Subject: three-arm robot training bench

We run automation courses and equip vocational colleges. We need a training bench with three six-axis collaborative arms that work as a small line. They take parts from trays, pass them along a powered transfer axis under a fixed inspection camera, join them in pairs and store at least five pairs in a rack. We expect to place 50 benches a year.

Each arm must carry 5 kg at its tool flange and reach 650 mm from its base axis with the flange pointing down. Its joints should turn at 150°/s, and it should return to a taught point within 0.1 mm. The flange must follow ISO 9409-1-50-4-M6. The grippers handle parts up to 80 mm wide and 1 kg. The transfer axis carries 2 kg over 400 mm.

The cabinet has to stand in a bay of 2.7 by 1.2 m, with its working surface 750 to 950 mm above the floor. Many classrooms are upstairs, so keep the total under 400 kg. There is one 220 V socket, fused at 10 A; average consumption should stay within 1000 W. The rooms are dusty and the benches get wiped with damp cloths.

Students stand all round it. One emergency stop must take the power from every moving axis, and no arm may sink when that happens. A 100 N push may shift a fitting but must not break it off. The control gear, on 35 mm rail to EN 60715, should be in plain view so that students can trace it.

College workshops have hand tools and little else. They should be able to exchange a failed joint themselves.

We sell at about €60,000, so a bench should cost no more than €38,000 to build.

**Design reasoning**

**Three arms in one row**

The arms hand parts to each other, so their places come first. I put all three on one line along the deck, at x = −714, −22 and 1060 mm from the middle. The assembly fixture stands between the first two, 431 and 261 mm along the bench from their axes. The transfer axis fills the gap between the second and third. Two staggered rows would put an arm between the students and the work, and would use up the 1.2 m of depth. One row fits a cabinet of 2400 × 1050 mm.

For each arm I choose the offset layout: three parallel axes in the middle, then a wrist of three crossed drums. A compact wrist with its motors back in the forearm would be slimmer, but it needs belts or shafts through the arm, and a college would have to strip the arm to change one motor. With a complete drive in every joint, a joint is one module.

Upper arm and forearm are both 335 mm between axes, and the wrist adds 88 mm. With the flange down, it stands 758 mm out and 105 mm aside, which is 765 mm from the base axis. The forearm's centre line runs 101 mm beside the upper arm's. That leaves 38 mm between the Ø70 and Ø55 tubes, so the arm can fold.

**Torque decides three joint sizes**

The worst case is a level arm with the flange tilted outward, which puts its face √(88² + 79²) = 118 mm beyond the first wrist axis. I estimate the links at 4.7, 2.0, 1.0, 1.0 and 1.3 kg, with centres 0.17, 0.55, 0.67, 0.73 and 0.83 m from the shoulder. They ask 43 N m, and 5 kg at 0.788 m adds 39 N m, so about 82 N m in all. The elbow needs about 40 N m and the first wrist joint about 8 N m.

One joint size throughout would make the wrist as heavy as the shoulder. Six sizes would multiply patterns and jigs at 50 benches a year. Three sizes of one design cover the arm:

- J1 and J2: 85 N m rated, 150 N m peak.
- J3: 48 and 82 N m.
- J4 to J6: 10 and 28 N m.

For the reducer I compare planetary and strain-wave gears. A planetary stage with 3 arcminutes of backlash lets the tool move 0.57 mm at 650 mm, against the 0.1 mm allowed. So I take strain-wave sets of 100:1, bought without housing or output bearing, because my own housing holds the gear and a separate bearing. At 3000 rpm the joints turn at 180°/s. The 400 W motor gives 1.27 N m, and 1.27 × 100 × 0.7 is 89 N m. The other two sizes give 49 and 22 N m.

Each output runs in one preloaded crossed-roller bearing. A 150 N m tilt over its 74 mm race puts 4.1 kN on the large one, whose static rating is 24.3 kN. Spring-applied brakes sit on the motor shafts. Through the gear they hold 150, 80 and 30 N m, so the loads above stay up when power goes.

The housings have a drum, a side branch and an inner web. Milling them from solid would turn most of the block to chips, and die-casting tools can't be spread over 150 to 450 housings of a size a year. I cast them in A356 in sand and machine the seats, rims, threads and holes. Sleeves, hubs, flanges and shafts are turned. The caps are moulded in ABS: they need inner screw posts, which a formed sheet would not give, and I accept the cost of three small tools.

Against dust and damp cloths, each output has a lip seal, each cap a foam gasket and each spigot an O-ring.

**Changing a joint with hand tools**

Links and modules join by a spigot in a mouth. On the large size twelve radial M4 screws hold it: 150 N m at a radius of 41 mm is 3.7 kN, or about 300 N a screw. A dowel clocks the spigot and has an internal thread, so a screw pulls it out. A stretched TPU band covers it all. Bolted outside flanges would be simpler, but their heads would stand out where students put their hands.

The wiring runs inside. Two power cores and three twisted pairs pass through each hollow shaft. Between joints they plug into the next board under its cap; the last length ends in sockets in the tool flange. The arm's tubes hold three loose turns, so the plugs can be drawn out. Rubber grips at both ends of each shaft keep the twist off the solder. In the wrist they are 83 mm apart, so 175° of travel means about 2100°/m. That is severe, and I need a life test before release.

**Gripper and transfer axis**

Two parallelogram fingers open to 90 mm between their pads. A 300 N electric cylinder gives each crank 150 N on a 15 mm lever, and the 60 mm arm turns that into 34 to 55 N at the pad. With friction of 0.4 and a safety factor of two, the lower value holds 1.4 kg. The cylinder's screw locks itself, so a stop doesn't drop the part.

For the transfer axis I weigh a ball screw against a toothed belt. The screw is stiffer, but 2 kg doesn't need that, and it can squeeze a hand hard. A 1 N m motor on a 22-tooth T5 pulley, 17.5 mm in pitch radius, pushes with 57 N. On a 10 mm lead screw the same torque would push with over 600 N before losses. The belt also costs less. A bought linear guide carries the plate over 499 mm.

**Deck, frame and open bay**

The deck is 12 mm aluminium plate, tapped for the modules. It weighs 2.36 × 0.97 × 0.012 m × 2700 kg/m³ = 74 kg. In steel it would weigh 215 kg and take my 330 kg estimate past the 400 kg limit.

Under it stands a frame of sawn 40 × 40 profile. A welded frame 2.3 m long would need straightening or machining under the arms. With bolted profile, each foot's four M8 screws come up through two cross rails of its own and the deck. Folded steel panels close the cabinet, and the long ones also brace it.

The control gear stands on top of the deck on 35 mm rail, between slotted ducts. A cabinet door would hide what the students should trace. The three arm controllers sit on a shelf below and each send 48 V up through an arm's foot. The emergency stop opens a two-channel relay, which opens both safe-stop inputs of each controller and cuts the belt motor's 24 V. If the arms lost their torque at once, they would sink until the brakes had closed. So each controller first stops its arm and closes the brakes, and cuts the torque after a safety-rated delay.

The camera post is the most exposed upright. A 100 N push at its boom, 454 mm up, bends the column's foot with 45 N m. Four M4 screws from below take up to 1.1 kN each, about 125 MPa; even stainless screws of class 50 yield only at 210 MPa.

**Order of assembly**

Joints are built and tested as modules. The lower frame gets its shelf and controllers, and the panels stand round it. The deck is fitted out aside with the feet, rail gear and console, then set on the legs, and the panels hang from it. Rack, table, fixture, trays, transfer axis and camera post follow, then the arms. Wiring and the stop test come last, before the two rear service covers close.

**Check against the brief**

- Payload: not yet shown. The sum holds for a load whose centre lies at the flange's face; one that stands out further has to be lighter. The shoulder needs about 82 of 85 N m and the first wrist joint about 8 of 10. The shoulder's margin is thin and rests on estimated masses, so the links have to be weighed and the sum redone before release. A further 1.4 kg in the fingers would exceed the rated torques, so the two ratings must not be added.
- Reach: met, 765 mm. Joint speed: met by the drives, 180°/s; the limits on contact force, below, may keep the large joints under 150°/s. If so, a scanner that senses people must be added, or the buyer asked about slower joints.
- Repeatability within 0.1 mm: to be tested.
- Tool flange: met in bolt circle, threads, pilot diameter and dowel hole. The flange is 34 mm long, so that the socket in its recess leaves 8 mm for a tool with a solid pilot; at 30 mm it would leave only 4 mm. The dowel's hole is 6 H7 and threadlocker holds the dowel, for a hole reamed 0.02 mm tight would not suit other tools' dowels. Other tools have yet to be tried.
- Gripper: met, 90 mm and 1.4 kg.
- Transfer: met over 499 mm, with a push of 57 N for 2 kg, which weigh 20 N. Rack: room for six pairs, but the lower three lie under a plate; how the arm reaches them from the front has to be worked out.
- Working as a line: each place to pick up or set down lies within 440 mm of its arm; the cycle has yet to be run.
- Bay: met, 2400 × about 1055 mm with the inlet's screws, without the mains plug. The arms can swing past the edge and have no hard stops; the controllers limit their travel. Students stand there, so I specify controllers with safety-rated limits on speed, force and travel. Nothing senses people, so these limits always hold and the arms will be slower. Contact forces have to be measured to set them, and until then no student may stand near a moving arm.
- Working height: met, 860 mm. Mass: about 330 kg by estimate, to be weighed.
- Average power: to be tested. Three controllers at their full 600 W plus 300 W for computer and controls make 2100 W before losses, so all arms can't work flat out together on 10 A. The PLC must be programmed to cap their joint draw at 1500 W in peaks and 550 W on average. If the supplies reach 90% efficiency and a power factor of 0.95, and the power strip feeds only the computer, the bench then draws (1500 + 300) / 0.9 = 2000 W, or 9.6 A, and averages (550 + 300) / 0.9 = 944 W; that may slow the cycle.
- Dust and damp cloths: to be tested on the sealed arms; missed in the open electrical bay, which has no cover and must be cleaned dry with the plug out. A clear, splash-tight cover must be screwed over the rail gear and the power supply beside it. How the ducts pass its walls, how the breaker is reached, how warm the gear gets and whether the arms stay clear have to be worked out. The power strip is splash-proof and has a lid on each socket, for water from a cloth would run into open ones. The cabinet's slots and fans have no dust filters yet; these must be added, and the controllers' cooling worked out with them.
- Emergency stop: met by the circuit for joints and belt; not shown for the grippers, whose drivers run on the arm's 48 V. The controllers' stop must switch that off too. Arms holding: met by calculation once the brakes have closed; the drop before that is to be tested. The length of the controllers' delay is set in the same test.
- 100 N push: met for the camera post's column and foot; to be tested on the console, rack and other fittings.
- Visible rail gear: met for what is on the rail. The 24 V supply stands beside it and the arm controllers out of sight below; the buyer has to say whether they may. Joint exchange with hand tools: met by the layout, to be tried by a college technician.
- Cost: not costed; parts and assembly hours have to be priced against the €38,000 before release. Three shared joint sizes, sand castings, bare gear sets, the belt and sawn profile serve it.

The model that follows doesn't have the bay's cover. It must be made before release, for until then a damp cloth can reach the mains gear.

design.py (build123d, millimetres) builds the pieces and their assembly, and ends with product, the parts list, where each made piece names the folder of its shop programs. Part 1 of 5:

FILE: design.py
"""Training bench with three six-axis collaborative arms, a belt axis, a camera post, a rack and an open electrical bay."""

import math
from collections import defaultdict
from dataclasses import dataclass
from functools import cache
from typing import NamedTuple

from build123d import *


# ---------------------------------------------------------------- standard sizes

PITCH = {3: 0.5, 4: 0.7, 5: 0.8, 6: 1, 8: 1.25}
CLEARANCE = {3: 3.4, 4: 4.5, 5: 5.5, 6: 6.6, 8: 9}
CAP_HEAD = {3: 5.5, 4: 7, 5: 8.5, 6: 10, 8: 13}  # ISO 4762
BUTTON_HEAD = {3: 5.7, 4: 7.6, 5: 9.5, 6: 10.5, 8: 14}  # ISO 7380
KEY = {3: 2, 4: 2.5, 5: 3, 6: 4, 8: 5}  # hexagon sockets of ISO 7380 and ISO 10642
CAP_KEY = {3: 2.5, 4: 3, 5: 4, 6: 5, 8: 6}
SUNK_HEAD = 2.24  # ISO 10642: head across, in thread diameters
SUNK = 0.3  # countersunk heads lie so far under their face
LEAD_IN = 0.5  # chamfer of bores and spigots
EDGE_BREAK = 0.3  # of the cut edges that a hand meets
SLIP = 0.04  # play of a spigot in its bore
PRESS = 0.02  # interference of a press fit
BOND = 0.06  # play of a bonded seat
DRIVE_FIT = {14: (0.023, 0.034), 19: (0.028, 0.041), 24: (0.028, 0.041)}  # ISO 286 r6: a rotor shaft in the H7 bores of its wave generator and brake hub
ROLLER_FIT = {30: (-0.02, -0.007), 50: (-0.025, -0.009), 60: (-0.029, -0.01)}  # ISO 286 g6: an output hub in its crossed-roller bearing, which is preloaded and takes no press
DOWEL_SLOT = 1  # a dowel that only clocks a piece stands in a slot, so much longer than wide
FLIP = Rot(180, 0, 0)

# ---------------------------------------------------------------- sizes of an arm

UPPER_ARM, FOREARM = 335, 335
SEAM = 1  # running gap between a housing's nose and the next link
NOSE_TAPER, WEB_STEP = (0.5, 8), 1.5  # a drum narrows to its nose; its cable way begins so far above the web
CAP_WALL, CAP_DRAFT, CAP_EDGE = 2, 1.2, 5
GASKET, GASKET_FITTED = 3, 2  # closed-cell foam, squeezed by a third
CORD, CORD_GROOVE, CORD_DEPTH, CORD_LAND = 1, 1.3, 0.78, 0.9  # a spigot's O-ring, squeezed by a fifth
WAVE_WASHER, TUBE_BUSH = 0.8, 10  # fitted height; length
SHIM, SHIM_PLAY = 0.3, 0.1  # between an output flange and its bearing; each is picked in steps of 0.01 to give the nip
SNAP_RING, SNAP_RING_WIDTH, SNAP_GROOVE, SNAP_GROOVE_DEPTH = 1.2, 2, 1.25, 0.5  # the ring that locks a rotor's front bearing
LEAD_SLOT, PHASE_PITCH, WINDING_HEAD = 10, 3.5, 3  # a motor's three leads rise from its upper winding head side by side
LEAD_WAY, LEAD_GROMMET, RUBBER_PRESS = 8, 3.4, 0.6  # grommets and plugs are squeezed by 10 to 25 % of their wall
BAND, BAND_GRIP = 2, 1  # a band stands so far over its neck, and is stretched so far onto it
PILLARS = (60, 180, 300)  # bearings of the three pillars from the branch
PLUGS = {"bus": 10, "signal": 86, "motor": 120, "brake": 240, "loom": 270}  # bearings of a drive board's sockets and of its lands for the loom
MOTOR_PLUG, BRAKE_PLUG, SIGNAL_PLUG, PAIR_PITCH = 14, 6, 7.3, 2.5  # heights of the MR30, the JST PH and the JST GH plug; two poles of the last
PLATE_THICK, PLATE_SCREWS = 6, (80, 200, 280)  # a motor's end plate: bearings of its radial screws
BRAKE_HEIGHT, BRAKE_LUG, BOARD = 14, (7, 2), 1.6
PILLAR, PILLAR_SCREW, PILLAR_STUD, PILLAR_HEX, PILLAR_COLLAR, BOARD_HOLE = 17, 3, 8, 5.5, (3.95, 1.2), 4
SPACER_STUD, CAP_SCREW = 6, 8
GAP = 0.5  # running gap inside a joint, and the encoders' reading gap
READ_HEAD, POLE_RING, RING_LIP = 2, 2, 0.5  # thicknesses; an output ring's lip lies on the cable tube's end
HUB_FACE, HUB_LIP, FLEX_SEAT, FLEX_BOSS = -0.5, 2.5, 2, 3  # an output hub's outer face, its lip behind the bearing, and its recess for the flexspline's boss
PILOT, SKIRT_SEAT = 2, 3  # how far a circular spline enters the web and the motor sleeve
TUBE_WALL, TUBE_STOP, TUBE_PRESS, LINER, LINER_PRESS = 1, 2.5, 0.04, 0.3, 0.1  # a cable tube is pressed into its hub up to a stop, and lined with PTFE
PAIR = 1.5  # a twisted pair of the loom, without a screen
GRIP_HOLE, GRIP_SEAT, GRIP_COLLAR, GRIP_BITE, GRIP_TURN = 10, BOARD + READ_HEAD, (12, 1), 0.2, 162  # a loom's rubber grips: seat and its length, collar, squeeze on each strand, bearing of the first one
LOOM_LANDS = (-6, -4.3, 0.5, 4.7, -2.6)  # where the strand from each hole of the grip lies in the row of lands
DOWEL, DOWEL_LENGTH, DOWEL_PLAY = 3, 8, 0.1  # the hub centres an output flange and the screws clamp it, so the dowel that clocks it has play
PULL_DOWEL, PULL_THREAD = (4, 10), (2.5, 0.45, 5)  # DIN 7979 D clocks a spigot: its thread, pitch and depth


class Mouth(NamedTuple):
    """The socket in a link's end that takes a spigot; a band covers its radial screws and the dowel that clocks it."""

    neck: float
    bore: float
    depth: float
    screw: int
    screw_length: int
    screws: int


class Screws(NamedTuple):
    """Cap screws on a circle."""

    count: int
    d: int
    length: int
    circle: float


class Loom(NamedTuple):
    """Two power cores and three twisted pairs, loose and finely stranded."""

    name: str
    core: float  # over its insulation
    circle: float  # on which the five strands pass a grip


class Connector(NamedTuple):
    """A keyed right-angle power socket on a drive board, with its plug."""

    kind: str
    amps: int
    pitch: float
    pin_hole: float
    width: float
    height: float
    length: float  # mated, from the socket's pins to the end of the plug's solder cups
    at: tuple  # the middle between its pins; the plug points to -y
    plus_outside: bool


class Board(NamedTuple):
    """A round drive board."""

    name: str
    d: float
    pillar_circles: tuple
    spacer: int
    plug_r: float
    tracks: tuple  # diameters of the encoder's tracks: the output's outside, the motor's inside and outside
    bus: Connector
    loom: Loom  # the one that is plugged to it
    phase_lead: float


@dataclass(frozen=True)
class Joint:
    """One size of joint. Its axis is z, from the nose at 0 to the cap."""

    name: str
    drum: float
    room: float
    branch: float
    branch_z: float
    branch_x: float
    top: float
    rim_low: float
    rim_high: float
    mouth: Mouth
    roller_size: tuple  # the crossed-roller bearing: bore, outside, width
    race: float
    seal_size: tuple
    nut: float
    nut_pitch: float
    gear_room: float
    reducer_size: int  # its pitch circle, in tenths of an inch
    reducer: float
    spline: float
    cup: float
    flex_boss: tuple  # bore, outside
    web: float
    web_bore: float
    ring_screws: Screws
    flex_screws: Screws
    out_screws: Screws
    out_plate: float
    sleeve: float
    stator: float
    stator_length: float
    rotor: float
    rotor_seat: float
    bearing: int
    bearing_size: tuple
    shaft_bore: float
    tube: float
    loom: Loom
    brake: float
    brake_bore: float
    pillar_circle: float
    board: Board
    watts: int
    rated: float
    peak: float
    brake_torque: float
    grams: tuple  # reducer, crossed-roller bearing, motor, brake
    flat: float = 5  # the flat that lets the loom's plugs by cuts so far into the end plate
    flat_drop: float = 0  # and goes so far down the sleeve below it

    def __post_init__(self):
        (hub, roller_d, roller_width), (bore, outside, width) = self.roller_size, self.bearing_size
        tail = bore - 1
        roller_z = self.seal_size[2] + GAP
        roller_top = roller_z + roller_width
        flex_z = roller_top + HUB_LIP - FLEX_SEAT
        gear_top = flex_z + self.cup
        web_top = gear_top - self.spline
        web_z = web_top - self.web
        stator_z = web_z + self.ring_screws.length + GAP
        stator_top = stator_z + self.stator_length
        plate_d, plate_z = self.stator + 2, stator_top + GAP
        brake_z = plate_z + PLATE_THICK
        board_z = brake_z + BRAKE_LUG[1] + PILLAR
        ring_top = board_z - READ_HEAD - GAP
        self.__dict__.update(
            hub=hub, roller_d=roller_d, roller_z=roller_z, roller_top=roller_top, out_floor=HUB_FACE - self.out_plate, shim_d=self.seal_size[0] - 1,
            hub_seat=hub + sum(ROLLER_FIT[hub]) / 2, tail_seat=tail + sum(DRIVE_FIT[tail]) / 2,
            flex_z=flex_z, gear_top=gear_top, teeth=2.54 * self.reducer_size, web_top=web_top, web_z=web_z,
            journal=bore, bearing_d=outside, bearing_width=width, tail=tail, shoulder=bore + 2.5, front_bearing_z=gear_top + 4, front_boss_top=gear_top + width + 5.5,
            stator_z=stator_z, stator_top=stator_top, lead_r=min(self.board.plug_r, self.stator / 2 - 2), sleeve_top=brake_z + 1.5,
            flat_x=plate_d / 2 - self.flat, flat_z=plate_z - self.flat_drop,
            plate=plate_d, plate_z=plate_z, rear_bearing_z=plate_z - 2, boss=outside + 6, boss_top=brake_z + 1, brake_z=brake_z, brake_top=brake_z + BRAKE_HEIGHT,
            board_z=board_z, ring_top=ring_top, shaft_start=web_top + GAP, shaft_end=ring_top - 4, floor_x=self.branch_x - self.mouth.depth,
            tube_bore=self.tube - 2 * TUBE_WALL, liner_way=self.tube - 2 * TUBE_WALL + 0.2, tube_start=HUB_FACE + TUBE_STOP, tube_end=ring_top - RING_LIP,
            rim_z=(self.rim_low + self.rim_high) / 2, slant=math.degrees(math.atan2(self.rim_high - self.rim_low, self.drum)),
            rim_plane=Plane((0, 0, (self.rim_low + self.rim_high) / 2), z_dir=(self.rim_low - self.rim_high, 0, self.drum), x_dir=(self.drum, 0, self.rim_high - self.rim_low)),
        )


LARGE_LOOM, SMALL_LOOM = Loom("Large", core=2.6, circle=5.8), Loom("Small", core=1.8, circle=4.5)  # 2.5 and 1 mm2, FEP
XT60 = Connector("XT60PW", amps=30, pitch=7.2, pin_hole=2.7, width=15.5, height=8.3, length=29.5, at=(25, 14), plus_outside=False)
XT30 = Connector("XT30PW", amps=15, pitch=5, pin_hole=1.9, width=10.2, height=5.2, length=23, at=(18, 10), plus_outside=True)
LARGE_BOARD = Board("Large drive board", d=78, pillar_circles=(67, 57), spacer=10, plug_r=34, tracks=(23, 24, 34), bus=XT60, loom=LARGE_LOOM, phase_lead=2)  # 1 mm2, FEP
SMALL_BOARD = Board("Small drive board", d=56, pillar_circles=(44,), spacer=8, plug_r=23.5, tracks=(14, 15, 24), bus=XT30, loom=SMALL_LOOM, phase_lead=1.4)  # 0.5 mm2, FEP
# The reducers are bare high-torque cup sets: 87, 52 and 10 N m rated, 204, 107 and 36 N m repeated peak.
# Each link runs in a crossed-roller bearing of its own, with C0 = 24.3, 20.9 and 8.4 kN: six times what a tilt of the peak torque puts on it, or more.
# At 3000 rpm and 70 % the motors give 89, 49 and 22 N m; the rated torques take 14, 12 and 8 kPa of shear in their air gaps.
LARGE = Joint(
    "Large", drum=98, room=90, branch=92, branch_z=56, branch_x=61, top=125, rim_low=73, rim_high=105, mouth=Mouth(90, 82, 11, 4, 10, 12),
    roller_size=(60, 90, 13), race=74, seal_size=(70, 78, 5), nut=92, nut_pitch=1, gear_room=83,
    reducer_size=25, reducer=85, spline=10, cup=34, flex_boss=(20, 40), web=5, web_bore=67,
    ring_screws=Screws(8, 4, 22, 75), flex_screws=Screws(8, 6, 12, 30), out_screws=Screws(8, 5, 16, 48), out_plate=6,
    sleeve=88, stator=80, stator_length=24, rotor=56, rotor_seat=46, bearing=6805, bearing_size=(25, 37, 7), shaft_bore=18, tube=16, loom=LARGE_LOOM,
    brake=58, brake_bore=29, pillar_circle=67, board=LARGE_BOARD, watts=400, rated=85, peak=150, brake_torque=1.5, grams=(420, 300, 480, 190), flat=9, flat_drop=WINDING_HEAD)
MEDIUM = Joint(
    "Medium", drum=90, room=82, branch=84, branch_z=53, branch_x=56, top=115, rim_low=73, rim_high=98, mouth=Mouth(82, 74, 10, 3, 10, 14),
    roller_size=(50, 80, 13), race=64, seal_size=(55, 63, 5), nut=82, nut_pitch=1, gear_room=74,
    reducer_size=20, reducer=70, spline=7.5, cup=29, flex_boss=(16, 32), web=5.5, web_bore=54,
    ring_screws=Screws(8, 3, 18, 62), flex_screws=Screws(8, 5, 12, 24), out_screws=Screws(8, 4, 14, 40), out_plate=6,
    sleeve=78, stator=70, stator_length=21, rotor=49, rotor_seat=40, bearing=6804, bearing_size=(20, 32, 7), shaft_bore=15, tube=13, loom=SMALL_LOOM,
    brake=48, brake_bore=27, pillar_circle=57, board=LARGE_BOARD, watts=220, rated=48, peak=82, brake_torque=0.8, grams=(240, 270, 320, 115))
SMALL = Joint(
    "Small", drum=66, room=59, branch=62, branch_z=44, branch_x=43, top=97, rim_low=61, rim_high=77, mouth=Mouth(61, 55, 9, 3, 8, 10),
    roller_size=(30, 55, 10), race=41.5, seal_size=(35, 42, 4), nut=56, nut_pitch=0.75, gear_room=50.5,
    reducer_size=14, reducer=50, spline=6, cup=23.5, flex_boss=(11, 23), web=5, web_bore=38,
    ring_screws=Screws(8, 3, 16, 44), flex_screws=Screws(6, 4, 10, 17), out_screws=Screws(6, 4, 12, 22), out_plate=5,
    sleeve=57, stator=50, stator_length=15, rotor=35, rotor_seat=29, bearing=6802, bearing_size=(15, 24, 5), shaft_bore=11, tube=9, loom=SMALL_LOOM,
    brake=36, brake_bore=18, pillar_circle=44, board=SMALL_BOARD, watts=100, rated=10, peak=28, brake_torque=0.3, grams=(90, 120, 100, 75))
RATIO, JOINT_SPEED = 100, 180

FOOT_SIDE, FOOT_HEIGHT, FOOT_NECK, FOOT_BOLTS = 124, 167, 96, 96
FOOT_OUTSIDE = ((0, FOOT_SIDE, 28), (12, FOOT_SIDE, 28), (112, 98, 20), (134, FOOT_NECK, 47.9))  # z, side, corner radius
FOOT_INSIDE = ((0, 114, 50), (12, 114, 50), (40, 106, 42), (112, 88, 18), (134, 86, 42.9), (148, 74, 36.9), (157, 74, 36.9))
FOOT_PORTS = {"Signal socket": ((-22, 88), (-22, 68), (-22, 48)), "Status lamp": ((0, 90), (21, 90), (21, 70)), "Pendant socket": ((4, 48),)}  # x, z
PORT_THREADS = {"Signal socket": (8, 1), "Status lamp": (6, 0.75), "Pendant socket": (16, 1.5)}
FOOT_DOWEL, FOOT_DOWELS, FOOT_DOWEL_OUT = (6, 16), ((55, 37), (-37, -55)), 7  # they locate a foot on the deck, one way round only
FOOT_TURN = 45  # the foot is parted across its corners

ELBOW_DROP, ELBOW_REACH = 47, 66
ELBOW_ROWS = ((0, 13, 101, 11), (15, 12.5, 101.5, 6), (30, 11.5, 100, 4), (45, 10, 95, 4), (60, 8.5, 86.5, 4), (75, 7, 76.5, 5), (90, 5.5, 68.5, 8))  # angle, near and far side from the bend's pivot, wall
UPPER_TUBE, UPPER_WALL, FORE_TUBE, FORE_WALL = 70, 3, 55, 2.5
COLLAR_RIM, COLLAR_CONE, COLLAR_PLUG = 2, 5, 22
COLLAR_PLAY = 0.2  # a collar's spigot ends so far short of the mouth's floor
TUBE_SEAT, TUBE_PIN = 0.25, (4, 6)  # a tube's ends are bored so much out of its wall; the flush pin that clocks a collar

TOOL_D, TOOL_LENGTH, TOOL_CIRCLE, TOOL_PILOT, TOOL_RECESS, TOOL_DOWEL = 63, 34, 50, 31.5, 12, 6  # ISO 9409-1-50-4-M6
TOOL_DOWEL_FIT = 0.006  # ISO 286 H7: the dowel's hole is drawn at the middle of its limits
COUPLING, COUPLING_SPIGOT, COUPLING_TOP, COUPLING_FLOOR, GRIPPER_SCREW_Z = 10, 38, 30, (0, 12), 22
GRIPPER_BARREL, PALM, PALM_TOP, PALM_SLOT, PALM_FLOOR = 70, 26, 110, 14.2, 65
CYLINDER, CYLINDER_TOP, CYLINDER_SCREWS, ROD = 26, 62, 16, 6
CRANK_PIVOT, LINK_PIVOT = (24, 82), (9, 103)  # across, along the gripper
LINK_LENGTH, LINK_THICK, LEVER, LEVER_TIP, PIN = 60, 14, 15, 7, 4
OPEN_ANGLE, SHUT_ANGLE = 52, 3
LEVER_SWING = (OPEN_ANGLE - SHUT_ANGLE) / 2
YOKE_LIFT = LEVER * math.sin(math.radians(LEVER_SWING))
YOKE_WIDTH, YOKE_HEIGHT, YOKE_SLOT, YOKE_SLOT_END = 25, 14, LEVER_TIP + 0.1, CRANK_PIVOT[0] - LEVER - 0.2
FINGER_THICK, FINGER_FACE, FINGER_TIP, FINGER_SLOT, PAD, PAD_LENGTH = 22, -24, 67, 30, 2, 30
FINGER_EYE = (LINK_PIVOT[0] - CRANK_PIVOT[0], LINK_PIVOT[1] - CRANK_PIVOT[1])
BRACKET, BRACKET_WIDTH, CAMERA_OUT, CAMERA, CAMERA_SCREWS, CAMERA_LEAD, CAMERA_PLUG = 4, 36, 84, 29, 22, 18.5, 8

# ---------------------------------------------------------------- sizes of the bench: heights on the deck count from its top

WIDTH, DEPTH, DECK, CORNER = 2400, 1050, 860, 40
SHEET, BEND, SKIRT, END_RIM = 1.5, 1.5, 26.5, 19.5
DECK_THICK, DECK_X, DECK_Y = 12, WIDTH / 2 - END_RIM - 1, DEPTH / 2 - CORNER - 0.5
PANEL_HEIGHT, FRONT_LENGTH, END_LENGTH = DECK - SKIRT, WIDTH - 2 * CORNER, DEPTH - 2 * CORNER
PANEL_BRACKET, END_FLANGE, FLOOR_FLANGE, FLOOR_TAB, TAB_X = (28, 50), 30, 145, 200, (-950, -160, 160, 950)
HANGER, HANGER_THICK, HANGER_LENGTH, HANGER_SCREW = 70, 4, 90, 56  # the panels hang on the deck by these angles; the screw counts from a panel's face
HANGER_X, HANGER_Y = (-820, 0, 820), (0,)
POST_SCREWS, POST_SCREW_AT, CORNER_CAP = (130, 700), 22, 3
FRONT_SLOTS, FRONT_SLOT_DROP, FRONT_SLOT = ((-1150, -303), (199, 1150)), 107, 5
COVER, COVER_X, COVER_Z, FAN, FAN_SCREWS, TAPPING_PILOT = (940, 600), 540, 420, 120, 105, 3.2
INLET_Z, INLET_SCREWS, EARTH_X, EARTH_IN = 150, 42, 130, 18
PROFILE, RAIL_Y, LEG_X, LEVELLER_X = 40, 400, (-1140, 0, 1140), (-1080, 40, 1080)
SHELF_RAIL_X, END_RAIL_X, TOP_RAIL_X = (-560, -190, 190, 560), (-1108, 1108), (-940, 560)  # cross rails
BRACE, BRACE_THICK, BRACE_AT, BRACE_GAUGE, BRACE_END = 30, 3, 70, 17, 18  # an angle across each end; its screws from the legs' ends, from its heel and from its ends
FRAME_Z = SKIRT + SHEET
LEG, CROSS_RAIL = DECK - DECK_THICK - FRAME_Z - 2 * PROFILE, 2 * RAIL_Y - PROFILE
SHELF, SHELF_THICK, SHELF_SCREWS = (1160, 750), 2, (1120, 600)
CONTROLLER, CONTROLLER_X = (300, 220, 110), (-380, 0, 380)
FOOT_WAY = 40

ARM_Y = 52
# x of the foot; then the pose: shoulder's bearing, upper arm's lean, elbow's bend and the three wrist angles
ARMS = {"left": (-714, (85, 37, 120, -60, 2, 0)), "centre": (-22, (4, 63, 127, -27, 5, 0)), "right": (1060, (92, 59, 131, -70, -1, 0))}
ARM_RAIL_X = tuple(x + side * FOOT_BOLTS // 2 for x, _ in ARMS.values() for side in (-1, 1))  # two cross rails take each foot's screws
CAMERA_ARMS = ("left", "right")
TRAVEL = (175, 120, 150, 175, 175, 175)
PAYLOAD, GRIP_LOAD = 5, 1.4

PLATE = 8  # the plates of rack, table, fixture and trays
WORK_D, CUP_HEIGHT, CORE_BASE, CORE_BOSS, CORE_STEM, NEST_DEPTH = 62, 38, 10, (44, 12), 16, 3
CUP_CORD, CUP_GROOVE = 1.5, (18.6, 29, 31)  # an O-ring in the cup grips the core's stem with 5 to 10 N; its groove's floor, from and to
NEST_D, NEST_WINDOW = WORK_D + 0.6, WORK_D - 10
RACK_AT, RACK, RACK_TIER, RACK_PITCH = (-1116, 67), (115, 385, 435), 225, 118
NEST, NEST_HEIGHT, NEST_REACH, PART_SENSOR = 84, 16, 78, (12, 20, 28)
TABLE_AT, TABLE_BASE, TABLE_TOP, PATH_PLATE = (-615, 333), (524, 286), (368, 270), (150, 270)
TABLE_TOP_X, PATH_PLATE_X, POST_INSET, POST_D, POST_STUD = -78, 187, 14, 14, 7.5
TABLE_POST, LOW_POST, HIGH_POST = 87, 24, 107
PADS = {"Yellow exercise plate": ((84, 60), (168, 104, 15)), "Green exercise plate": ((80, -58), (176, 104, 5))}  # centre on the table top, size
PAD_RECESS, PAD_PLAY, PAD_CORNER, CONE_AT = 2, 0.8, 6, (-132, -14)
FIXTURE_AT, FIXTURE, FIXTURE_NEST, FIXTURE_NEST_Y, FIXTURE_STAND_Y = (-283, 59), (120, 180), (76, 80, 14), -44, 42
GUIDE, GUIDE_X, STAND, STAND_EYE = (12, 50, 8), 46, (40, 12, 46), 24
TRAY_AT, TRAY_BASE, TRAY, TRAY_Y, TRAY_PITCH = {"Core": (39, 377), "Cup": (958, 377)}, (326, 188), (326, 126), 31, 110

AXIS_AT, AXIS_PROFILE, AXIS_WIDTH, AXIS_HEIGHT, END_BLOCK, END_BLOCK_HEIGHT = (552, 59), 690, 42, 50, 65, 52
AXIS_FOOT, AXIS_FOOT_X, AXIS_TIES, AXIS_TIE_Z = (84, 88), 224, 31, 11
PULLEY_X, PULLEY_Z, PULLEY, PULLEY_POCKET, BELT, BELT_THICK, MOTOR_SCREWS = AXIS_PROFILE / 2 + 34, 28, 34.2, 18, 10, 1, 42
PULLEY_TEETH, BELT_PITCH, BELT_TOOTH, TAKE_UP = 22, 5, (2.5, 1.3), 3  # T5 belt to DIN 7721: a tooth's gap, wide and deep; the idler's travel each way
GUIDE_Z, GUIDE_BLOCK, RAIL_PITCH, CARRIER_X = 22, (45.4, 27), 25, -57  # MGN12H guide
RAIL_HOLE, RAIL_COUNTER, RAIL_SINK = 3.5, 6, 4.5  # the counterbored holes of an MGN12 rail
STOP_X = 11 * RAIL_PITCH
GUIDE_RAIL, STROKE = 2 * STOP_X + 20, 2 * STOP_X - CAP_HEAD[3] - GUIDE_BLOCK[0]
SADDLE, SADDLE_Z, CLAMP_TOP, CARRIER, CARRIER_THICK, CARRIER_MAT = (64, 32), GUIDE_Z + 13, 51.3, (112, 104), 6, (100, 88)
AXIS_SENSORS = (-284, -152, -58, 284)
COLUMN_AT, COLUMN_FOOT, COLUMN_D, COLUMN_TOP = (470, 384), (88, 76, 10), 28, 470
CROSS_CLAMP, BOOM_D, BOOM_X, BOOM = (68, 40, 32), 16, 27, 335
HEAD_Y, HEAD_BLOCK, POST_CAMERA, POST_LENS, RING_LIGHT = -298, (26, 40, 44), (44, 44, 50), (44, 52), 130

DUCT, DUCT_HEIGHT, DUCT_PITCH, DUCT_SLOT = 46, 40, 13.5, 6.5
DUCTS = {"Front duct": ((-160, -454), 2020, 0), "Rear duct": ((-144, -190), 1984, 0), "Cross duct": ((69, -322), 216, 90)}  # centre, length, turn
DUCT_FLOOR_SLOT = 12  # a duct's outer screws stand in slots of this length, which take up the PVC's scatter and its growth with heat
DUCT_WAYS = (-22, 270, 440, 690)  # x of the holes through the rear duct's floor
DIN_Y, DIN_RAILS = -325, {"Long DIN rail": (349, 510), "Short DIN rail": (783, 120)}  # EN 60715, 35 x 7.5: centre, length
# x, width, front and back from the rail, shoulder, height
DEVICES = {
    "Breaker": (112, 36, -43, 43, 52, 70), "Safety relay": (187, 22, -45, 45, 60, 76), "Contactor": (235, 58, -42, 42, 54, 76),
    "PLC": (315, 98, -57, 105, 116, 120), "Network switch": (742, 26, -62, 48, 80, 95), "IO gateway": (796, 26, -62, 48, 80, 95)}
TERMINALS, EARTH_BLOCK_X, TERMINAL_X = 44, 152.5, (388, 432.5, 477, 521.5, 566)
SUPPLY_AT, SUPPLY = (668, -322), (110, 200, 40)
STRIP_AT, STRIP, STRIP_PITCH = (-902, -333), (404, 66, 36), 63
COMPUTER_AT, COMPUTER = (-562, -318), (246, 204, 165)
GROMMET_AT, GROMMET, GROMMET_WAY = (-282, -352), 104, 80
LIGHT_AT, LIGHT_D, LIGHT_TIERS = (-1130, -360), 54, {"Green lamp": (135, 188), "Blue lamp": (195, 250), "Red lamp": (257, 264)}
CONSOLE_AT, CONSOLE_WIDTH, CONSOLE_DEPTH, CONSOLE_HEIGHT, CONSOLE_KNEE, CONSOLE_SETBACK, CONSOLE_LIP = (1014, -365), 328, 168, 337, 75, 112, 25
SCREEN, SCREEN_GLASS, SCREEN_BODY, SCREEN_UP, SCREEN_SCREWS = (300, 210, 8), (282, 190), (268, 178, 35), 146, (286, 196)
STOP_AT, RESET_AT, BUTTON = (1070, -456), (960, -462), 22  # IEC 60947-5-1 buttons, M22 x 1.5
BUTTON_HOLE, BUTTON_NOTCH, BUTTON_PANEL, BUTTON_POCKET = 22.3, (3.2, 24.1), 4, 36  # their standard hole and notch; the deck is pocketed from below for their nuts


# ---------------------------------------------------------------- features that many pieces share


class Bore(NamedTuple):
    """A hole that starts at place and runs along its -z."""

    place: Location
    d: float
    depth: float
    kind: str = "drill"  # drill, ream or tap
    blind: bool = False
    pitch: float = 0
    sink: float = 0  # a countersink's diameter
    counter: tuple = ()  # a counterbore's diameter and depth

    @property
    def drill(self):
        return {"drill": self.d, "ream": round(self.d - 0.2, 1), "tap": round(self.d - self.pitch + 0.01, 1)}[self.kind]

    @property
    def drilled_depth(self):
        return self.depth + self.blind * {"drill": 0, "ream": 1, "tap": 2.5 * self.pitch}[self.kind]


def through(places, d, depth, kind="drill"):
    return [Bore(p, d, depth, kind) for p in places]


def reamed(places, d, depth):
    return [Bore(p, d, depth, "ream", True) for p in places]


def clear(places, screw, depth, sunk=False, counter=0):
    """Clearance holes: plain, countersunk, or counterbored for a cap head."""
    return [Bore(p, CLEARANCE[screw], depth, sink=sunk * (SUNK_HEAD * screw + 2 * SUNK), counter=(CAP_HEAD[screw] + 0.5, counter) if counter else ()) for p in places]


def tapped(places, screw, depth, blind=True, pitch=0):
    return [Bore(p, screw, depth, "tap", blind, pitch or PITCH[screw]) for p in places]


def broken(points):
    """The corners of an outline; a third number breaks that corner with a chamfer."""
    corners = []
    for before, (a, b, *cut), after in zip(points[-1:] + points[:-1], points, points[1:] + points[:1]):
        for u, v, *_ in (before, after) if cut else ():
            share = cut[0] / math.hypot(u - a, v - b)
            corners.append((a + (u - a) * share, b + (v - b) * share))
        corners += [] if cut else [(a, b)]
    return corners


def half_section(points):
    """The face that is revolved about z, from (radius, z) corners."""
    return Face(Wire.make_polygon([(r, 0, z) for r, z in broken(list(points))]))


def ring_section(bore, outside, z0, z1):
    return half_section([(bore / 2, z0), (outside / 2, z0), (outside / 2, z1), (bore / 2, z1)])


def drill(holes):
    """Cuts the holes out of the piece that is being built."""
    tools = []
    for h in holes:
        air = 1 if h.sink else 0.3
        wall = [(h.d / 2, air)]
        if h.sink:
            wall = [(h.sink / 2 + air, air), (h.d / 2, (h.d - h.sink) / 2)]
        if h.counter:
            wall = [(h.counter[0] / 2, air), (h.counter[0] / 2, -h.counter[1]), (h.d / 2, -h.counter[1])]
        wall.append((h.d / 2, -h.depth))
        if h.drilled_depth > h.depth:
            wall += [(h.drill / 2, -h.depth), (h.drill / 2, -h.drilled_depth)]
        point = 0.3 * h.drill * h.blind
        tools.append(h.place * Solid.revolve(half_section([(0, air), *wall, (0, -h.drilled_depth - point)]), 360, Axis.Z))
    add(tools, mode=Mode.SUBTRACT)


def block(x, y, z, mode=Mode.ADD):
    """A box between the given x, y and z limits."""
    with Locations((x[0], y[0], z[0])):
        Box(x[1] - x[0], y[1] - y[0], z[1] - z[0], align=Align.MIN, mode=mode)


def disc(d, z0, z1, at=Location(), mode=Mode.ADD):
    with Locations(at * Pos(0, 0, (z0 + z1) / 2)):
        Cylinder(d / 2, abs(z1 - z0), mode=mode)


def cut_dowel_slot(at, d, depth):
    """It lies along the place's x, and goes in along its z."""
    with BuildSketch(Plane(at)) as slot:
        SlotCenterToCenter(DOWEL_SLOT, d + PRESS)
    extrude(slot.sketch, depth, mode=Mode.SUBTRACT)


def facing(at, way):
    """A place whose z points along way."""
    return Location(Plane(at, z_dir=way))


def on_top(points, z):
    return [Pos(x, y, z) for x, y in points]


def underneath(points, z=0):
    return [Pos(x, y, z) * FLIP for x, y in points]


def corners(across_x, across_y):
    return [(i * across_x / 2, j * across_y / 2) for i in (-1, 1) for j in (-1, 1)]


def polar(r, angle):
    return r * math.cos(math.radians(angle)), r * math.sin(math.radians(angle))


def bolt_circle(count, d, start=0):
    return [polar(d / 2, start + 360 * k / count) for k in range(count)]


def radial(count, d, z):
    """Places round a cylinder, pointing outward."""
    return [Rot(0, 0, 360 * (k + 0.5) / count) * Pos(d / 2, 0, z) * Rot(0, 90, 0) for k in range(count)]


def deeper(places, depth):
    return [p * Pos(0, 0, -depth) for p in places]


# ---------------------------------------------------------------- standard parts


def socket_head(key, top, depth):
    with BuildSketch(Plane.XY.offset(top)) as socket:
        RegularPolygon(key / 2, 6, major_radius=False)
    extrude(socket.sketch, -depth, mode=Mode.SUBTRACT)


def make_screw(standard, d, length):
    shank = [(0, -length), (d / 2, -length, 0.1 * d)]
    with BuildPart() as screw:
        if standard == "ISO4762":
            revolve(half_section([*shank, (d / 2, 0), (CAP_HEAD[d] / 2, 0), (CAP_HEAD[d] / 2, d, 0.1 * d), (0, d)]), Axis.Z)
            socket_head(CAP_KEY[d], d, 0.55 * d)
        elif standard == "ISO7380":
            r = BUTTON_HEAD[d] / 2
            revolve(half_section([*shank, (d / 2, 0), (r, 0), (r, 0.1 * d), (0.8 * r, 0.35 * d), (0.45 * r, 0.55 * d), (0, 0.55 * d)]), Axis.Z)
            socket_head(KEY[d], 0.55 * d, 0.35 * d)
        elif standard == "ISO4026":
            revolve(half_section([*shank, (d / 2, 0), (0, 0)]), Axis.Z)
            socket_head(d / 2, 0, 0.6 * d)
        else:
            revolve(half_section([*shank, (d / 2, (1 - SUNK_HEAD) * d / 2), (SUNK_HEAD * d / 2, 0), (0, 0)]), Axis.Z)
            socket_head(KEY[d], 0, 0.44 * d)
    return screw.part


def make_tapping_screw():
    """4.2 x 9.5, pan head."""
    with BuildPart() as screw:
        revolve(half_section([(0, -9.5), (0.4, -9.5), (2.1, -6.1), (2.1, 0), (4, 0), (4, 2), (2.6, 3.5), (0, 3.5)]), Axis.Z)
        block((-2, 2), (-0.4, 0.4), (2, 4), Mode.SUBTRACT)
        block((-0.4, 0.4), (-2, 2), (2, 4), Mode.SUBTRACT)
    return screw.part


def make_dowel(d, length):
    with BuildPart() as dowel:
        revolve(half_section([(0, 0), (d / 2, 0, 0.1 * d), (d / 2, length, 0.1 * d), (0, length)]), Axis.Z)
    return dowel.part


PULL_DOWEL_HOLES = tapped([Pos(0, 0, PULL_DOWEL[1])], PULL_THREAD[0], PULL_THREAD[2], pitch=PULL_THREAD[1])


def make_pull_dowel():
    """A screw in its thread draws it out of a blind hole. Its vent flat is left off"""
    d, length = PULL_DOWEL
    with BuildPart() as pin:
        revolve(half_section([(0, 0), ((d + PRESS) / 2, 0, LEAD_IN), ((d + PRESS) / 2, length, 0.2), (0, length)]), Axis.Z)
        drill(PULL_DOWEL_HOLES)
    return pin.part


def make_ring(bore, outside, z0, z1):
    with BuildPart() as ring:
        revolve(ring_section(bore, outside, z0, z1), Axis.Z)
    return ring.part


def make_o_ring(bore, cord=CORD):
    with BuildPart() as ring:
        Torus((bore + cord) / 2, cord / 2)
    return ring.part


def make_grommet_sleeve(bore, hole, length):
    """A rubber sleeve in a hole; its outer end lies on z = 0."""
    return make_ring(bore, hole + RUBBER_PRESS, -length, 0)


def make_bearing_ring(j, outer):
    """The inner ring, or the outer ring with its balls and shields."""
    race, width = j.journal / 2 + 0.16 * (j.bearing_d - j.journal) + 0.03 * outer, j.bearing_width
    seat = j.bearing_d / 2 if outer else j.journal / 2
    with BuildPart() as ring:
        revolve(half_section([(seat, 0, 0.3), (race, 0), (race, width / 2 - 1), (race - 0.6, width / 2), (race, width / 2 + 1), (race, width), (seat, width, 0.3)]), Axis.Z)
    return ring.part


# ---------------------------------------------------------------- a joint


def branch_place(j):
    """The end of a housing's branch, z pointing out of its mouth."""
    return Pos(j.branch_x, 0, j.branch_z) * Rot(0, 90, 0)


def mouth_screws(m, at=Location()):
    return [at * p for p in radial(m.screws, m.neck, -m.depth / 2)]


def pull_dowel_place(m, d, end_z=0):
    """Between two of the screws and clear of the O-ring, on the diameter d."""
    return Pos(d / 2, 0, end_z - m.depth / 2 + 0.5) * Rot(0, 90, 0)


def mouth_holes(m, at=Location()):
    """Their inner edges are rounded by hand, for the greased O-ring slides over them."""
    wall = (m.neck - m.bore) / 2 + 0.5
    return clear(mouth_screws(m, at), m.screw, wall, sunk=True) + through([at * pull_dowel_place(m, m.neck)], PULL_DOWEL[0] + SLIP, wall, "ream")


def add_mouth(m, at=Location()):
    """A mouth's neck and bore; its end lies at z = 0 of the place."""
    disc(m.neck, -m.depth, 0, at)
    socket = half_section([(0, -m.depth), (m.bore / 2, -m.depth), (m.bore / 2, -LEAD_IN), (m.bore / 2 + LEAD_IN, 0), (0, 0)])
    revolve(at * socket, Axis(Plane(at).origin, Plane(at).z_dir), mode=Mode.SUBTRACT)


def spigot_wall(m):
    return m.screw_length - (m.neck - m.bore) / 2 + 1.5


def spigot_holes(m, end_z=0, blind=False):
    """The tapped holes and the dowel's hole of a spigot whose mouth ends at end_z."""
    wall = spigot_wall(m) + 0.5 * (not blind)
    seat = PULL_DOWEL[1] + SUNK - (m.neck - m.bore) / 2 + 0.2
    return (tapped(radial(m.screws, m.bore, end_z - m.depth / 2), m.screw, wall, blind)
            + [Bore(pull_dowel_place(m, m.bore, end_z), PULL_DOWEL[0], seat if blind else wall, "ream", blind)])


def seal_groove(m, end_z=0):
    """Floor diameter, from and to of the O-ring's groove in a spigot whose mouth ends at end_z. It lies inboard of the screws and the dowel."""
    start = end_z - m.depth + CORD_LAND
    return m.bore - SLIP - 2 * CORD_DEPTH, start, start + CORD_GROOVE


def cut_seal_groove(m, end_z=0):
    floor, *ends = seal_groove(m, end_z)
    revolve(ring_section(floor, m.bore, *ends), Axis.Z, mode=Mode.SUBTRACT)


def bolts(screws, between=False):
    """The screws' places, or those halfway between them."""
    return bolt_circle(screws.count, screws.circle, between * 180 / screws.count)


def out_dowel(j):
    return bolts(j.out_screws, between=True)[:1]


def pillar_points(j):
    return [polar(j.pillar_circle / 2, a) for a in PILLARS]


def window(j):
    """The diameter of the cable way from the branch into the drum."""
    return j.mouth.bore - 4


def window_floor(j):
    return j.web_top + WEB_STEP


def ring_screw_places(j, z):
    return underneath(bolts(j.ring_screws, between=True), z)


def web_holes(j):
    return clear(ring_screw_places(j, j.web_z), j.ring_screws.d, j.web)


@cache
def drum_body(j):
    """The outside of a housing: the drum with its tapering nose, and the branch."""
    with BuildPart() as body:
        revolve(half_section([(0, 0), (j.drum / 2 - NOSE_TAPER[0], 0), (j.drum / 2, NOSE_TAPER[1]), (j.drum / 2, j.top), (0, j.top)]), Axis.Z)
        disc(j.branch, -j.branch_x, -j.mouth.depth, branch_place(j))
    return body.part


def nut_relief(j):
    """Diameter, from and to of the groove in which the ring nut's thread ends."""
    return j.nut + 0.2, j.roller_z - GAP, j.roller_z - GAP + 2 * j.nut_pitch


def housing(j):
    with BuildPart() as part:
        add(drum_body(j))
        split(bisect_by=j.rim_plane, keep=Keep.BOTTOM)
        add_mouth(j.mouth, branch_place(j))
        revolve(half_section([
            (0, 0), (j.nut / 2, 0), (j.nut / 2, j.roller_z), (j.roller_d / 2, j.roller_z), (j.roller_d / 2, j.roller_top), (j.gear_room / 2, j.roller_top), (j.gear_room / 2, j.web_z),
            (j.web_bore / 2, j.web_z), (j.web_bore / 2, j.web_top), (j.room / 2, j.web_top), (j.room / 2, j.top), (0, j.top)]), Axis.Z, mode=Mode.SUBTRACT)
        disc(*nut_relief(j), mode=Mode.SUBTRACT)
        with BuildSketch(Plane.YZ):  # the cable way, above the web
            with Locations((0, j.branch_z)):
                Circle(window(j) / 2)
            split(bisect_by=Plane.XZ.offset(-window_floor(j)), keep=Keep.BOTTOM)
        extrude(amount=j.branch_x, mode=Mode.SUBTRACT)
        drill(web_holes(j) + mouth_holes(j.mouth, branch_place(j)))
    return part.part


def ring_nut_profile(j):
    """It clamps the crossed-roller bearing's outer ring and carries the lip seal."""
    seal, back = j.seal_size[1] / 2, j.roller_z - GAP
    return [(seal, 0, LEAD_IN), (j.nut / 2, 0, LEAD_IN), (j.nut / 2, j.roller_z, 0.7), (j.gear_room / 2, j.roller_z), (j.gear_room / 2, back), (seal, back)]


def ring_nut_holes(j):
    """For a face spanner."""
    return [Bore(p, 3, 2.2, blind=True) for p in underneath(bolt_circle(4, (j.seal_size[1] + j.nut - 1) / 2))]


def ring_nut(j):
    with BuildPart() as nut:
        revolve(half_section(ring_nut_profile(j)), Axis.Z)
        drill(ring_nut_holes(j))
    return nut.part


def hub_profile(j):
    """It carries the crossed-roller bearing's inner ring, the flexspline and the cable tube."""
    way, tube, seat, lip, boss = j.liner_way / 2, (j.tube - TUBE_PRESS) / 2, j.hub_seat / 2, j.hub / 2 + 3.5, j.flex_boss[1] / 2
    top = j.roller_top + HUB_LIP
    return [
        (way, HUB_FACE, LEAD_IN), (seat, HUB_FACE, LEAD_IN), (seat, j.roller_top), (lip, j.roller_top), (lip, top, 0.3), (boss, top, 0.3), (boss, j.flex_z),
        (tube, j.flex_z, LEAD_IN), (tube, j.tube_start), (way, j.tube_start)]


def flex_screw_places(j, z):
    return on_top(bolts(j.flex_screws, between=True), z)


def hub_holes(j):
    flex, out = j.flex_screws, j.out_screws
    return (tapped(flex_screw_places(j, j.flex_z), flex.d, flex.length - FLEX_BOSS + 1.6 * PITCH[flex.d])
            + tapped(underneath(bolts(out), HUB_FACE), out.d, out.length - j.out_plate + 1.6 * PITCH[out.d])
            + reamed(underneath(out_dowel(j), HUB_FACE), DOWEL - PRESS, DOWEL_LENGTH / 2))


def output_hub(j):
    with BuildPart() as hub:
        revolve(half_section(hub_profile(j)), Axis.Z)
        drill(hub_holes(j))
    return hub.part


def sleeve_profile(j):
    """Its skirt centres on the circular spline. The front bearing goes in from below, up to a lip."""
    lip, seat, stator, recess = j.bearing_d / 2 - 1.2, j.bearing_d / 2 + SLIP / 8, j.stator / 2 + BOND / 2, j.web_bore / 2
    end, shoulder = j.gear_top - SKIRT_SEAT, j.front_bearing_z + j.bearing_width
    return [
        (seat, j.gear_top + 1, LEAD_IN), (recess, j.gear_top + 1), (recess, j.gear_top), (j.reducer / 2, j.gear_top), (j.reducer / 2, end, 0.3), (j.sleeve / 2, end, 0.3),
        (j.sleeve / 2, j.sleeve_top, LEAD_IN), (j.plate / 2, j.sleeve_top, LEAD_IN), (j.plate / 2, j.plate_z), (stator, j.plate_z, 0.3),
        (stator, j.front_boss_top), (lip, j.front_boss_top), (lip, shoulder), (seat, shoulder)]


def sleeve_trough(j):
    """Inside, outside, from and to of the trough round the front bearing, in which the stator stands."""
    return j.bearing_d + 4, j.stator + BOND, j.stator_z, j.front_boss_top


def snap_groove(j):
    """Floor diameter, from and to."""
    return j.bearing_d + 2 * SNAP_GROOVE_DEPTH, j.front_bearing_z - SNAP_GROOVE, j.front_bearing_z


def cut_loom_way(j):
    """Above the stator, sleeve and end plate are cut back on the branch's side: the loom's plugs pass there."""
    block((j.flat_x, j.sleeve), (-j.sleeve, j.sleeve), (j.flat_z, j.sleeve_top), Mode.SUBTRACT)


def plate_screws(j, d):
    return [pin_place(d, j.plate_z + PLATE_THICK / 2, bearing) for bearing in PLATE_SCREWS]


def sleeve_holes(j):
    return (tapped(ring_screw_places(j, j.gear_top), j.ring_screws.d, j.stator_z - j.gear_top, blind=False)
            + clear(plate_screws(j, j.sleeve), 3, (j.sleeve - j.plate) / 2 + 0.5, sunk=True))


def motor_sleeve(j):
    with BuildPart() as sleeve:
        revolve(half_section(sleeve_profile(j)), Axis.Z)
        revolve(ring_section(*sleeve_trough(j)), Axis.Z, mode=Mode.SUBTRACT)
        disc(*snap_groove(j), mode=Mode.SUBTRACT)
        cut_loom_way(j)
        drill(sleeve_holes(j))
    return sleeve.part


def make_snap_ring(j):
    outside = snap_groove(j)[0]
    with BuildPart() as ring:
        revolve(ring_section(outside - 2 * SNAP_RING_WIDTH, outside, j.front_bearing_z - SNAP_RING, j.front_bearing_z), Axis.Z, 335)
    return ring.part


def shaft_steps(j):
    """Diameter, whether it is ground, from and to."""
    tail, journal, magnets_top = j.tail_seat, j.journal + PRESS / 2, j.stator_top - WINDING_HEAD
    steps = (
        (tail, True, j.front_bearing_z + 0.3),  # wave generator
        (journal, True, j.front_bearing_z + j.bearing_width),
        (j.shoulder, False, j.front_boss_top + GAP),
        (j.rotor_seat - BOND, False, magnets_top),
        (j.rotor_seat + 2, False, magnets_top + 1),  # the rotor's stop
        (j.shoulder, False, j.rear_bearing_z),
        (journal, True, j.boss_top + GAP),
        (tail, True, j.shaft_end))  # brake hub and encoder ring
    return [(d, ground, start, end) for (d, ground, end), start in zip(steps, (j.shaft_start, *(step[2] for step in steps)))]


def shaft_profile(j, stock=0):
    outside = [(d / 2 + stock * ground, z) for d, ground, *ends in shaft_steps(j) for z in ends]
    return [(j.shaft_bore / 2, j.shaft_start, 0.3), (*outside[0], 0.4), *outside[1:-1], (*outside[-1], 0.4), (j.shaft_bore / 2, j.shaft_end, 0.3)]


def rotor_shaft(j):
    with BuildPart() as shaft:
        revolve(half_section(shaft_profile(j)), Axis.Z)
    return shaft.part


def end_plate_profile(j):
    rim, boss, seat, floor = (j.plate - SLIP) / 2, j.boss / 2, j.bearing_d / 2 + SLIP / 4, j.rear_bearing_z + j.bearing_width + WAVE_WASHER
    return [
        (seat, j.rear_bearing_z, LEAD_IN), (boss, j.rear_bearing_z, LEAD_IN), (boss, j.plate_z), (rim, j.plate_z, 0.3), (rim, j.brake_z, 0.3),
        (boss, j.brake_z), (boss, j.boss_top, 0.3), (seat - 2, j.boss_top), (seat - 2, floor), (seat, floor)]


def end_plate_holes(j):
    return tapped(on_top(pillar_points(j), j.brake_z), PILLAR_SCREW, PLATE_THICK, blind=False) + tapped(plate_screws(j, j.plate), 3, 7)


def end_plate(j):
    with BuildPart() as plate:
        revolve(half_section(end_plate_profile(j)), Axis.Z)
        with BuildSketch(Plane(Rot(0, 0, PLUGS["motor"])).offset(j.plate_z)):  # the notch for the motor's leads
            SlotCenterPoint((j.plate, 0), (j.lead_r, 0), LEAD_SLOT)
        extrude(amount=PLATE_THICK, mode=Mode.SUBTRACT)
        cut_loom_way(j)
        drill(end_plate_holes(j))
    return plate.part


def flange_profile(j):
    """A cup over the hub's end. Its rim nips the bearing's inner ring through a shim as the screws seat it, and the lip seal runs on it."""
    m, well, ledge = j.mouth, (j.out_screws.circle - CAP_HEAD[j.out_screws.d]) / 2 - 0.5, HUB_FACE - GRIP_SEAT
    spigot, end, rim, rim_top = m.bore / 2 - SLIP / 2, -SEAM - m.depth, j.seal_size[0] / 2, j.roller_z - SHIM + PRESS
    recess, seat = (j.out_screws.circle + CAP_HEAD[j.out_screws.d]) / 2 + 1, (j.hub + SLIP) / 2
    return [
        (recess, end, LEAD_IN), (spigot, end, LEAD_IN), (spigot, -SEAM, 0.3), (rim, -SEAM), (rim, rim_top, 0.6), (seat, rim_top, 0.3), (seat, HUB_FACE),
        (GRIP_HOLE / 2, HUB_FACE), (GRIP_HOLE / 2, ledge, 0.3), (well, ledge), (well, j.out_floor, 0.3), (recess, j.out_floor)]

def flange_holes(j):
    return (clear(underneath(bolts(j.out_screws), j.out_floor), j.out_screws.d, j.out_plate) + through(underneath(out_dowel(j), j.out_floor), DOWEL + DOWEL_PLAY, j.out_plate, "ream")
            + spigot_holes(j.mouth, -SEAM, blind=True))


def output_flange(j):
    with BuildPart() as flange:
        revolve(half_section(flange_profile(j)), Axis.Z)
        cut_seal_groove(j.mouth, -SEAM)
        drill(flange_holes(j))
    return flange.part


def cable_tube_profile(j, stock=0):
    bore, outside = j.tube_bore / 2, j.tube / 2 + stock
    return [(bore, j.tube_start, 0.2), (outside, j.tube_start, 0.3 + stock), (outside, j.tube_end, 0.3 + stock), (bore, j.tube_end, 0.2)]


def cable_tube(j):
    with BuildPart() as tube:
        revolve(half_section(cable_tube_profile(j)), Axis.Z)
    return tube.part


def grip_holes(loom):
    """Place and diameter of the strand in each hole of a grip."""
    return list(zip(bolt_circle(5, loom.circle), (PAIR, PAIR, loom.core, loom.core, PAIR)))


def loom_grip(loom):
    """A rubber plug that holds each strand in a hole of its own, so that no twist or pull goes past it. Its collar lies on z = 0."""
    r, (collar_d, collar_height), end = (GRIP_HOLE + RUBBER_PRESS) / 2, GRIP_COLLAR, -GRIP_SEAT
    with BuildPart() as grip:
        revolve(half_section([(0, end), (r, end, LEAD_IN), (r, 0), (collar_d / 2, 0), (collar_d / 2, collar_height), (0, collar_height)]), Axis.Z)
        for at, d in grip_holes(loom):
            disc(d - GRIP_BITE, end, collar_height, Pos(*at), Mode.SUBTRACT)
    return grip.part


def bus_place(b):
    """The power socket's pins, on top of the board."""
    return Rot(0, 0, PLUGS["bus"]) * Pos(*b.bus.at, BOARD)


def make_loom_connector(j):
    """The power socket with the loom's plug in it, drawn as one"""
    bus, cups = j.board.bus, 4
    with BuildPart() as connector:
        block((-bus.width / 2, bus.width / 2), (cups - bus.length, 2), (0, bus.height))
        chamfer(connector.edges().filter_by(Axis.Y).group_by(Axis.X)[0 if bus.plus_outside else -1], bus.height / 4)  # its key, on the minus side
        for side in (-1, 1):
            disc(j.board.loom.core + 1.5, 0, cups, facing((side * bus.pitch / 2, -bus.length, bus.height / 2), (0, 1, 0)))
            disc(bus.pin_hole - 0.1, -BOARD - 0.5, 0, Pos(side * bus.pitch / 2, 0))
    return connector.part


def cap_plane(j):
    return j.rim_plane.offset(GASKET_FITTED)


def cap_body(j, wall=0):
    """A cap before its rim is slanted; with a wall, the room in it."""
    start = j.rim_low - 5
    with BuildPart() as body:
        foot = j.drum / 2 + 0.5 - wall
        crown = foot - (j.top - wall - start) * math.tan(math.radians(CAP_DRAFT))
        revolve(half_section([(0, start), (foot, start), (crown, j.top - wall), (0, j.top - wall)]), Axis.Z)
        fillet(body.edges().filter_by(GeomType.CIRCLE).sort_by(Axis.Z)[-1], CAP_EDGE - wall)
    return body.part


def cap_posts(j):
    """Three short bosses that stand on the board's spacers."""
    foot = j.board_z + BOARD + j.board.spacer
    with BuildPart() as posts:
        with Locations(*on_top(pillar_points(j), foot)):
            Cone(3.6, 4, j.top - CAP_WALL / 2 - foot, align=(Align.CENTER, Align.CENTER, Align.MIN))
    return posts.part


def cap(j):
    outside, room, posts = cap_body(j), cap_body(j, CAP_WALL), cap_posts(j)
    mouth, hole, foot = SUNK_HEAD * PILLAR_SCREW / 2 + SUNK, CLEARANCE[PILLAR_SCREW] / 2, j.board_z + BOARD + j.board.spacer
    screw_way = half_section([(0, j.top), (mouth, j.top), (hole + 0.2, j.top - mouth + hole + 0.2), (hole, foot), (0, foot)])
    with BuildPart() as part:
        add(outside)
        add(room, mode=Mode.SUBTRACT)
        split(bisect_by=cap_plane(j), keep=Keep.TOP)
        add(posts)
        with Locations(*pillar_points(j)):
            add(Solid.revolve(screw_way, 360, Axis.Z), mode=Mode.SUBTRACT)
    return part.part


def gasket(j):
    stretch = 1 / math.cos(math.radians(j.slant))
    with BuildPart() as part:
        with BuildSketch():
            Ellipse(j.drum / 2 * stretch, j.drum / 2)
            Ellipse(j.room / 2 * stretch, j.room / 2, mode=Mode.SUBTRACT)
        extrude(amount=GASKET)
    return part.part


def band(m):
    with BuildPart() as part:
        revolve(ring_section(m.neck - 2 * BAND_GRIP, m.neck + 2 * BAND, -m.depth, 0), Axis.Z)
    return part.part


def board_holes(b):
    return [polar(d / 2, a) for d in b.pillar_circles for a in PILLARS]


def drive_board(b):
    with BuildPart() as board:
        with BuildSketch():
            Circle(b.d / 2)
            Circle(GRIP_HOLE / 2, mode=Mode.SUBTRACT)
            with Locations(*board_holes(b)):
                Circle(BOARD_HOLE / 2, mode=Mode.SUBTRACT)
            with Locations(*(bus_place(b) * Pos(side * b.bus.pitch / 2, 0, -BOARD) for side in (-1, 1))):
                Circle(b.bus.pin_hole / 2, mode=Mode.SUBTRACT)
            with Locations(bus_place(b) * Pos(-(b.bus.pitch + b.loom.core) / 2 - 1, -b.bus.length - 2, -BOARD)):  # the power cores come up through this notch
                RectangleRounded(b.d, b.d, 2, align=(Align.MIN, Align.MAX), mode=Mode.SUBTRACT)
        extrude(amount=BOARD)
    return board.part


def make_roller_ring(j, outer):
    """The inner ring of a crossed-roller bearing with its rollers, or the outer ring."""
    seat, race = (j.roller_d / 2, j.race / 2) if outer else (j.hub / 2, j.race / 2 - 0.04)
    middle = (j.roller_z + j.roller_top) / 2
    with BuildPart() as ring:
        revolve(half_section([(seat, j.roller_z, LEAD_IN), (race, j.roller_z), (race, middle - 2), (race + 2, middle), (race, middle + 2), (race, j.roller_top), (seat, j.roller_top, LEAD_IN)]), Axis.Z)
    return ring.part


def make_bearing_shim(j):
    """It sits on the hub, and goes through the lip seal."""
    return make_ring(j.hub + SHIM_PLAY, j.shim_d, j.roller_z - SHIM, j.roller_z)


def make_circular_spline(j):
    pilot, outside, start = (j.web_bore - SLIP) / 2, (j.reducer - SLIP) / 2, j.web_top - PILOT
    with BuildPart() as ring:
        revolve(half_section([(j.teeth / 2, start), (pilot, start, LEAD_IN), (pilot, j.web_top), (outside, j.web_top, 0.3), (outside, j.gear_top, 0.3), (j.teeth / 2, j.gear_top)]), Axis.Z)
        drill(clear(ring_screw_places(j, j.web_top), j.ring_screws.d, j.spline))
    return ring.part


def make_flexspline(j):
    bore, boss, teeth, floor = j.flex_boss[0] / 2, (j.flex_boss[1] - SLIP) / 2, j.teeth / 2 - 0.04, j.flex_z + FLEX_BOSS
    with BuildPart() as cup:
        revolve(half_section([
            (bore, j.flex_z), (boss, j.flex_z, 0.3), (boss, floor - 0.5), (teeth, floor - 0.5), (teeth, j.gear_top, 0.3), (teeth - 0.8, j.gear_top), (teeth - 0.8, floor), (bore, floor)]), Axis.Z)
        drill(clear(flex_screw_places(j, floor), j.flex_screws.d, FLEX_BOSS))
    return cup.part


def make_wave_generator(j):
    """Its hub holds the front bearing's inner ring against the shaft's shoulder."""
    rim, hub = j.teeth / 2 - 0.88, j.shoulder / 2
    with BuildPart() as cam:
        revolve(half_section([(j.tail / 2, j.shaft_start), (rim, j.shaft_start, LEAD_IN), (rim, j.gear_top), (hub, j.gear_top), (hub, j.front_bearing_z), (j.tail / 2, j.front_bearing_z, 0.3)]), Axis.Z)
    return cam.part


def make_stator(j):
    """The laminated core between its two potted winding heads."""
    top, bore = j.stator_top, j.rotor / 2 + GAP
    with BuildPart() as stator:
        revolve(half_section([(bore + 1.5, j.stator_z), (j.stator / 2, j.stator_z, 0.3), (j.stator / 2, top, LEAD_IN), (bore + 1.5, top), (bore, top - WINDING_HEAD), (bore, j.stator_z + WINDING_HEAD)]), Axis.Z)
    return stator.part


def make_rotor(j):
    return make_ring(j.rotor_seat, j.rotor, j.stator_z + WINDING_HEAD, j.stator_top - WINDING_HEAD)


def motor_ring_z(j):
    """The lower end of the motor encoder ring, which dips into the brake's bore."""
    return j.shaft_end - 3


def brake_disc_section(j, play=0):
    hub, rim, start, end = j.brake_bore / 2 - GAP, j.brake / 2 - 3 + play, j.boss_top + GAP, motor_ring_z(j) - GAP
    low, high = start + 1.5 - play, start + 3 + play
    return half_section([(j.tail / 2, start), (hub, start), (hub, low), (rim, low), (rim, high), (hub, high), (hub, end), (j.tail / 2, end)])


def make_brake_body(j):
    width, thick = BRAKE_LUG
    with BuildPart() as body:
        disc(j.brake, j.brake_z, j.brake_top)
        with BuildSketch(Plane.XY.offset(j.brake_z)):
            with PolarLocations(j.pillar_circle / 4, len(PILLARS), PILLARS[0]):
                SlotCenterToCenter(j.pillar_circle / 2, width)
        extrude(amount=thick)
        disc(j.boss + SLIP, j.brake_z, j.boss_top + 0.2, mode=Mode.SUBTRACT)
        disc(j.brake_bore, j.brake_z, j.brake_top, mode=Mode.SUBTRACT)
        revolve(brake_disc_section(j, 0.15), Axis.Z, mode=Mode.SUBTRACT)
        drill(clear(on_top(pillar_points(j), j.brake_z + thick), PILLAR_SCREW, thick))
    return body.part


def make_brake_disc(j):
    with BuildPart() as part:
        revolve(brake_disc_section(j), Axis.Z)
    return part.part


PILLAR_HOLES = tapped([Pos(0, 0, PILLAR + PILLAR_COLLAR[1])], PILLAR_SCREW, 8)


def add_hexagon_spacer(length, stud_length):
    with BuildSketch() as hexagon:
        RegularPolygon(PILLAR_HEX / 2, 6, major_radius=False, rotation=30)
    extrude(hexagon.sketch, length)
    disc(PILLAR_SCREW, -stud_length, 0)


def make_pillar():
    """Its collar centres the drive board."""
    with BuildPart() as pillar:
        add_hexagon_spacer(PILLAR, PILLAR_STUD)
        disc(PILLAR_COLLAR[0], PILLAR, PILLAR + PILLAR_COLLAR[1])
        drill(PILLAR_HOLES)
    return pillar.part


def spacer_holes(b):
    return tapped([Pos(0, 0, b.spacer)], PILLAR_SCREW, 6.2, blind=False)


def make_board_spacer(b):
    """It clamps the drive board on a pillar, and carries the cap."""
    with BuildPart() as spacer:
        add_hexagon_spacer(b.spacer, SPACER_STUD)
        drill(spacer_holes(b))
    return spacer.part


def make_motor_encoder_ring(j):
    """A pole ring on a cup, whose floor lies on the rotor shaft's end."""
    seat, cup, way, inside, outside = (d / 2 for d in (j.tail + BOND, j.brake_bore - 2 * GAP, j.shaft_bore, *j.board.tracks[1:]))
    start, floor, low = motor_ring_z(j), j.tube_end - POLE_RING - GAP, j.ring_top - POLE_RING
    with BuildPart() as ring:
        revolve(half_section([
            (seat, start), (cup, start), (cup, low), (outside, low), (outside, j.ring_top), (inside, j.ring_top), (inside, floor), (way, floor), (way, j.shaft_end), (seat, j.shaft_end)]), Axis.Z)
    return ring.part


def make_output_encoder_ring(j):
    """Its lip lies on the cable tube's end."""
    seat, way, outside, start = (j.tube + BOND) / 2, j.liner_way / 2, j.board.tracks[0] / 2, j.tube_end - POLE_RING
    with BuildPart() as ring:
        revolve(half_section([(seat, start), (outside, start), (outside, j.ring_top), (way, j.ring_top, 0.3), (way, j.tube_end), (seat, j.tube_end)]), Axis.Z)
    return ring.part
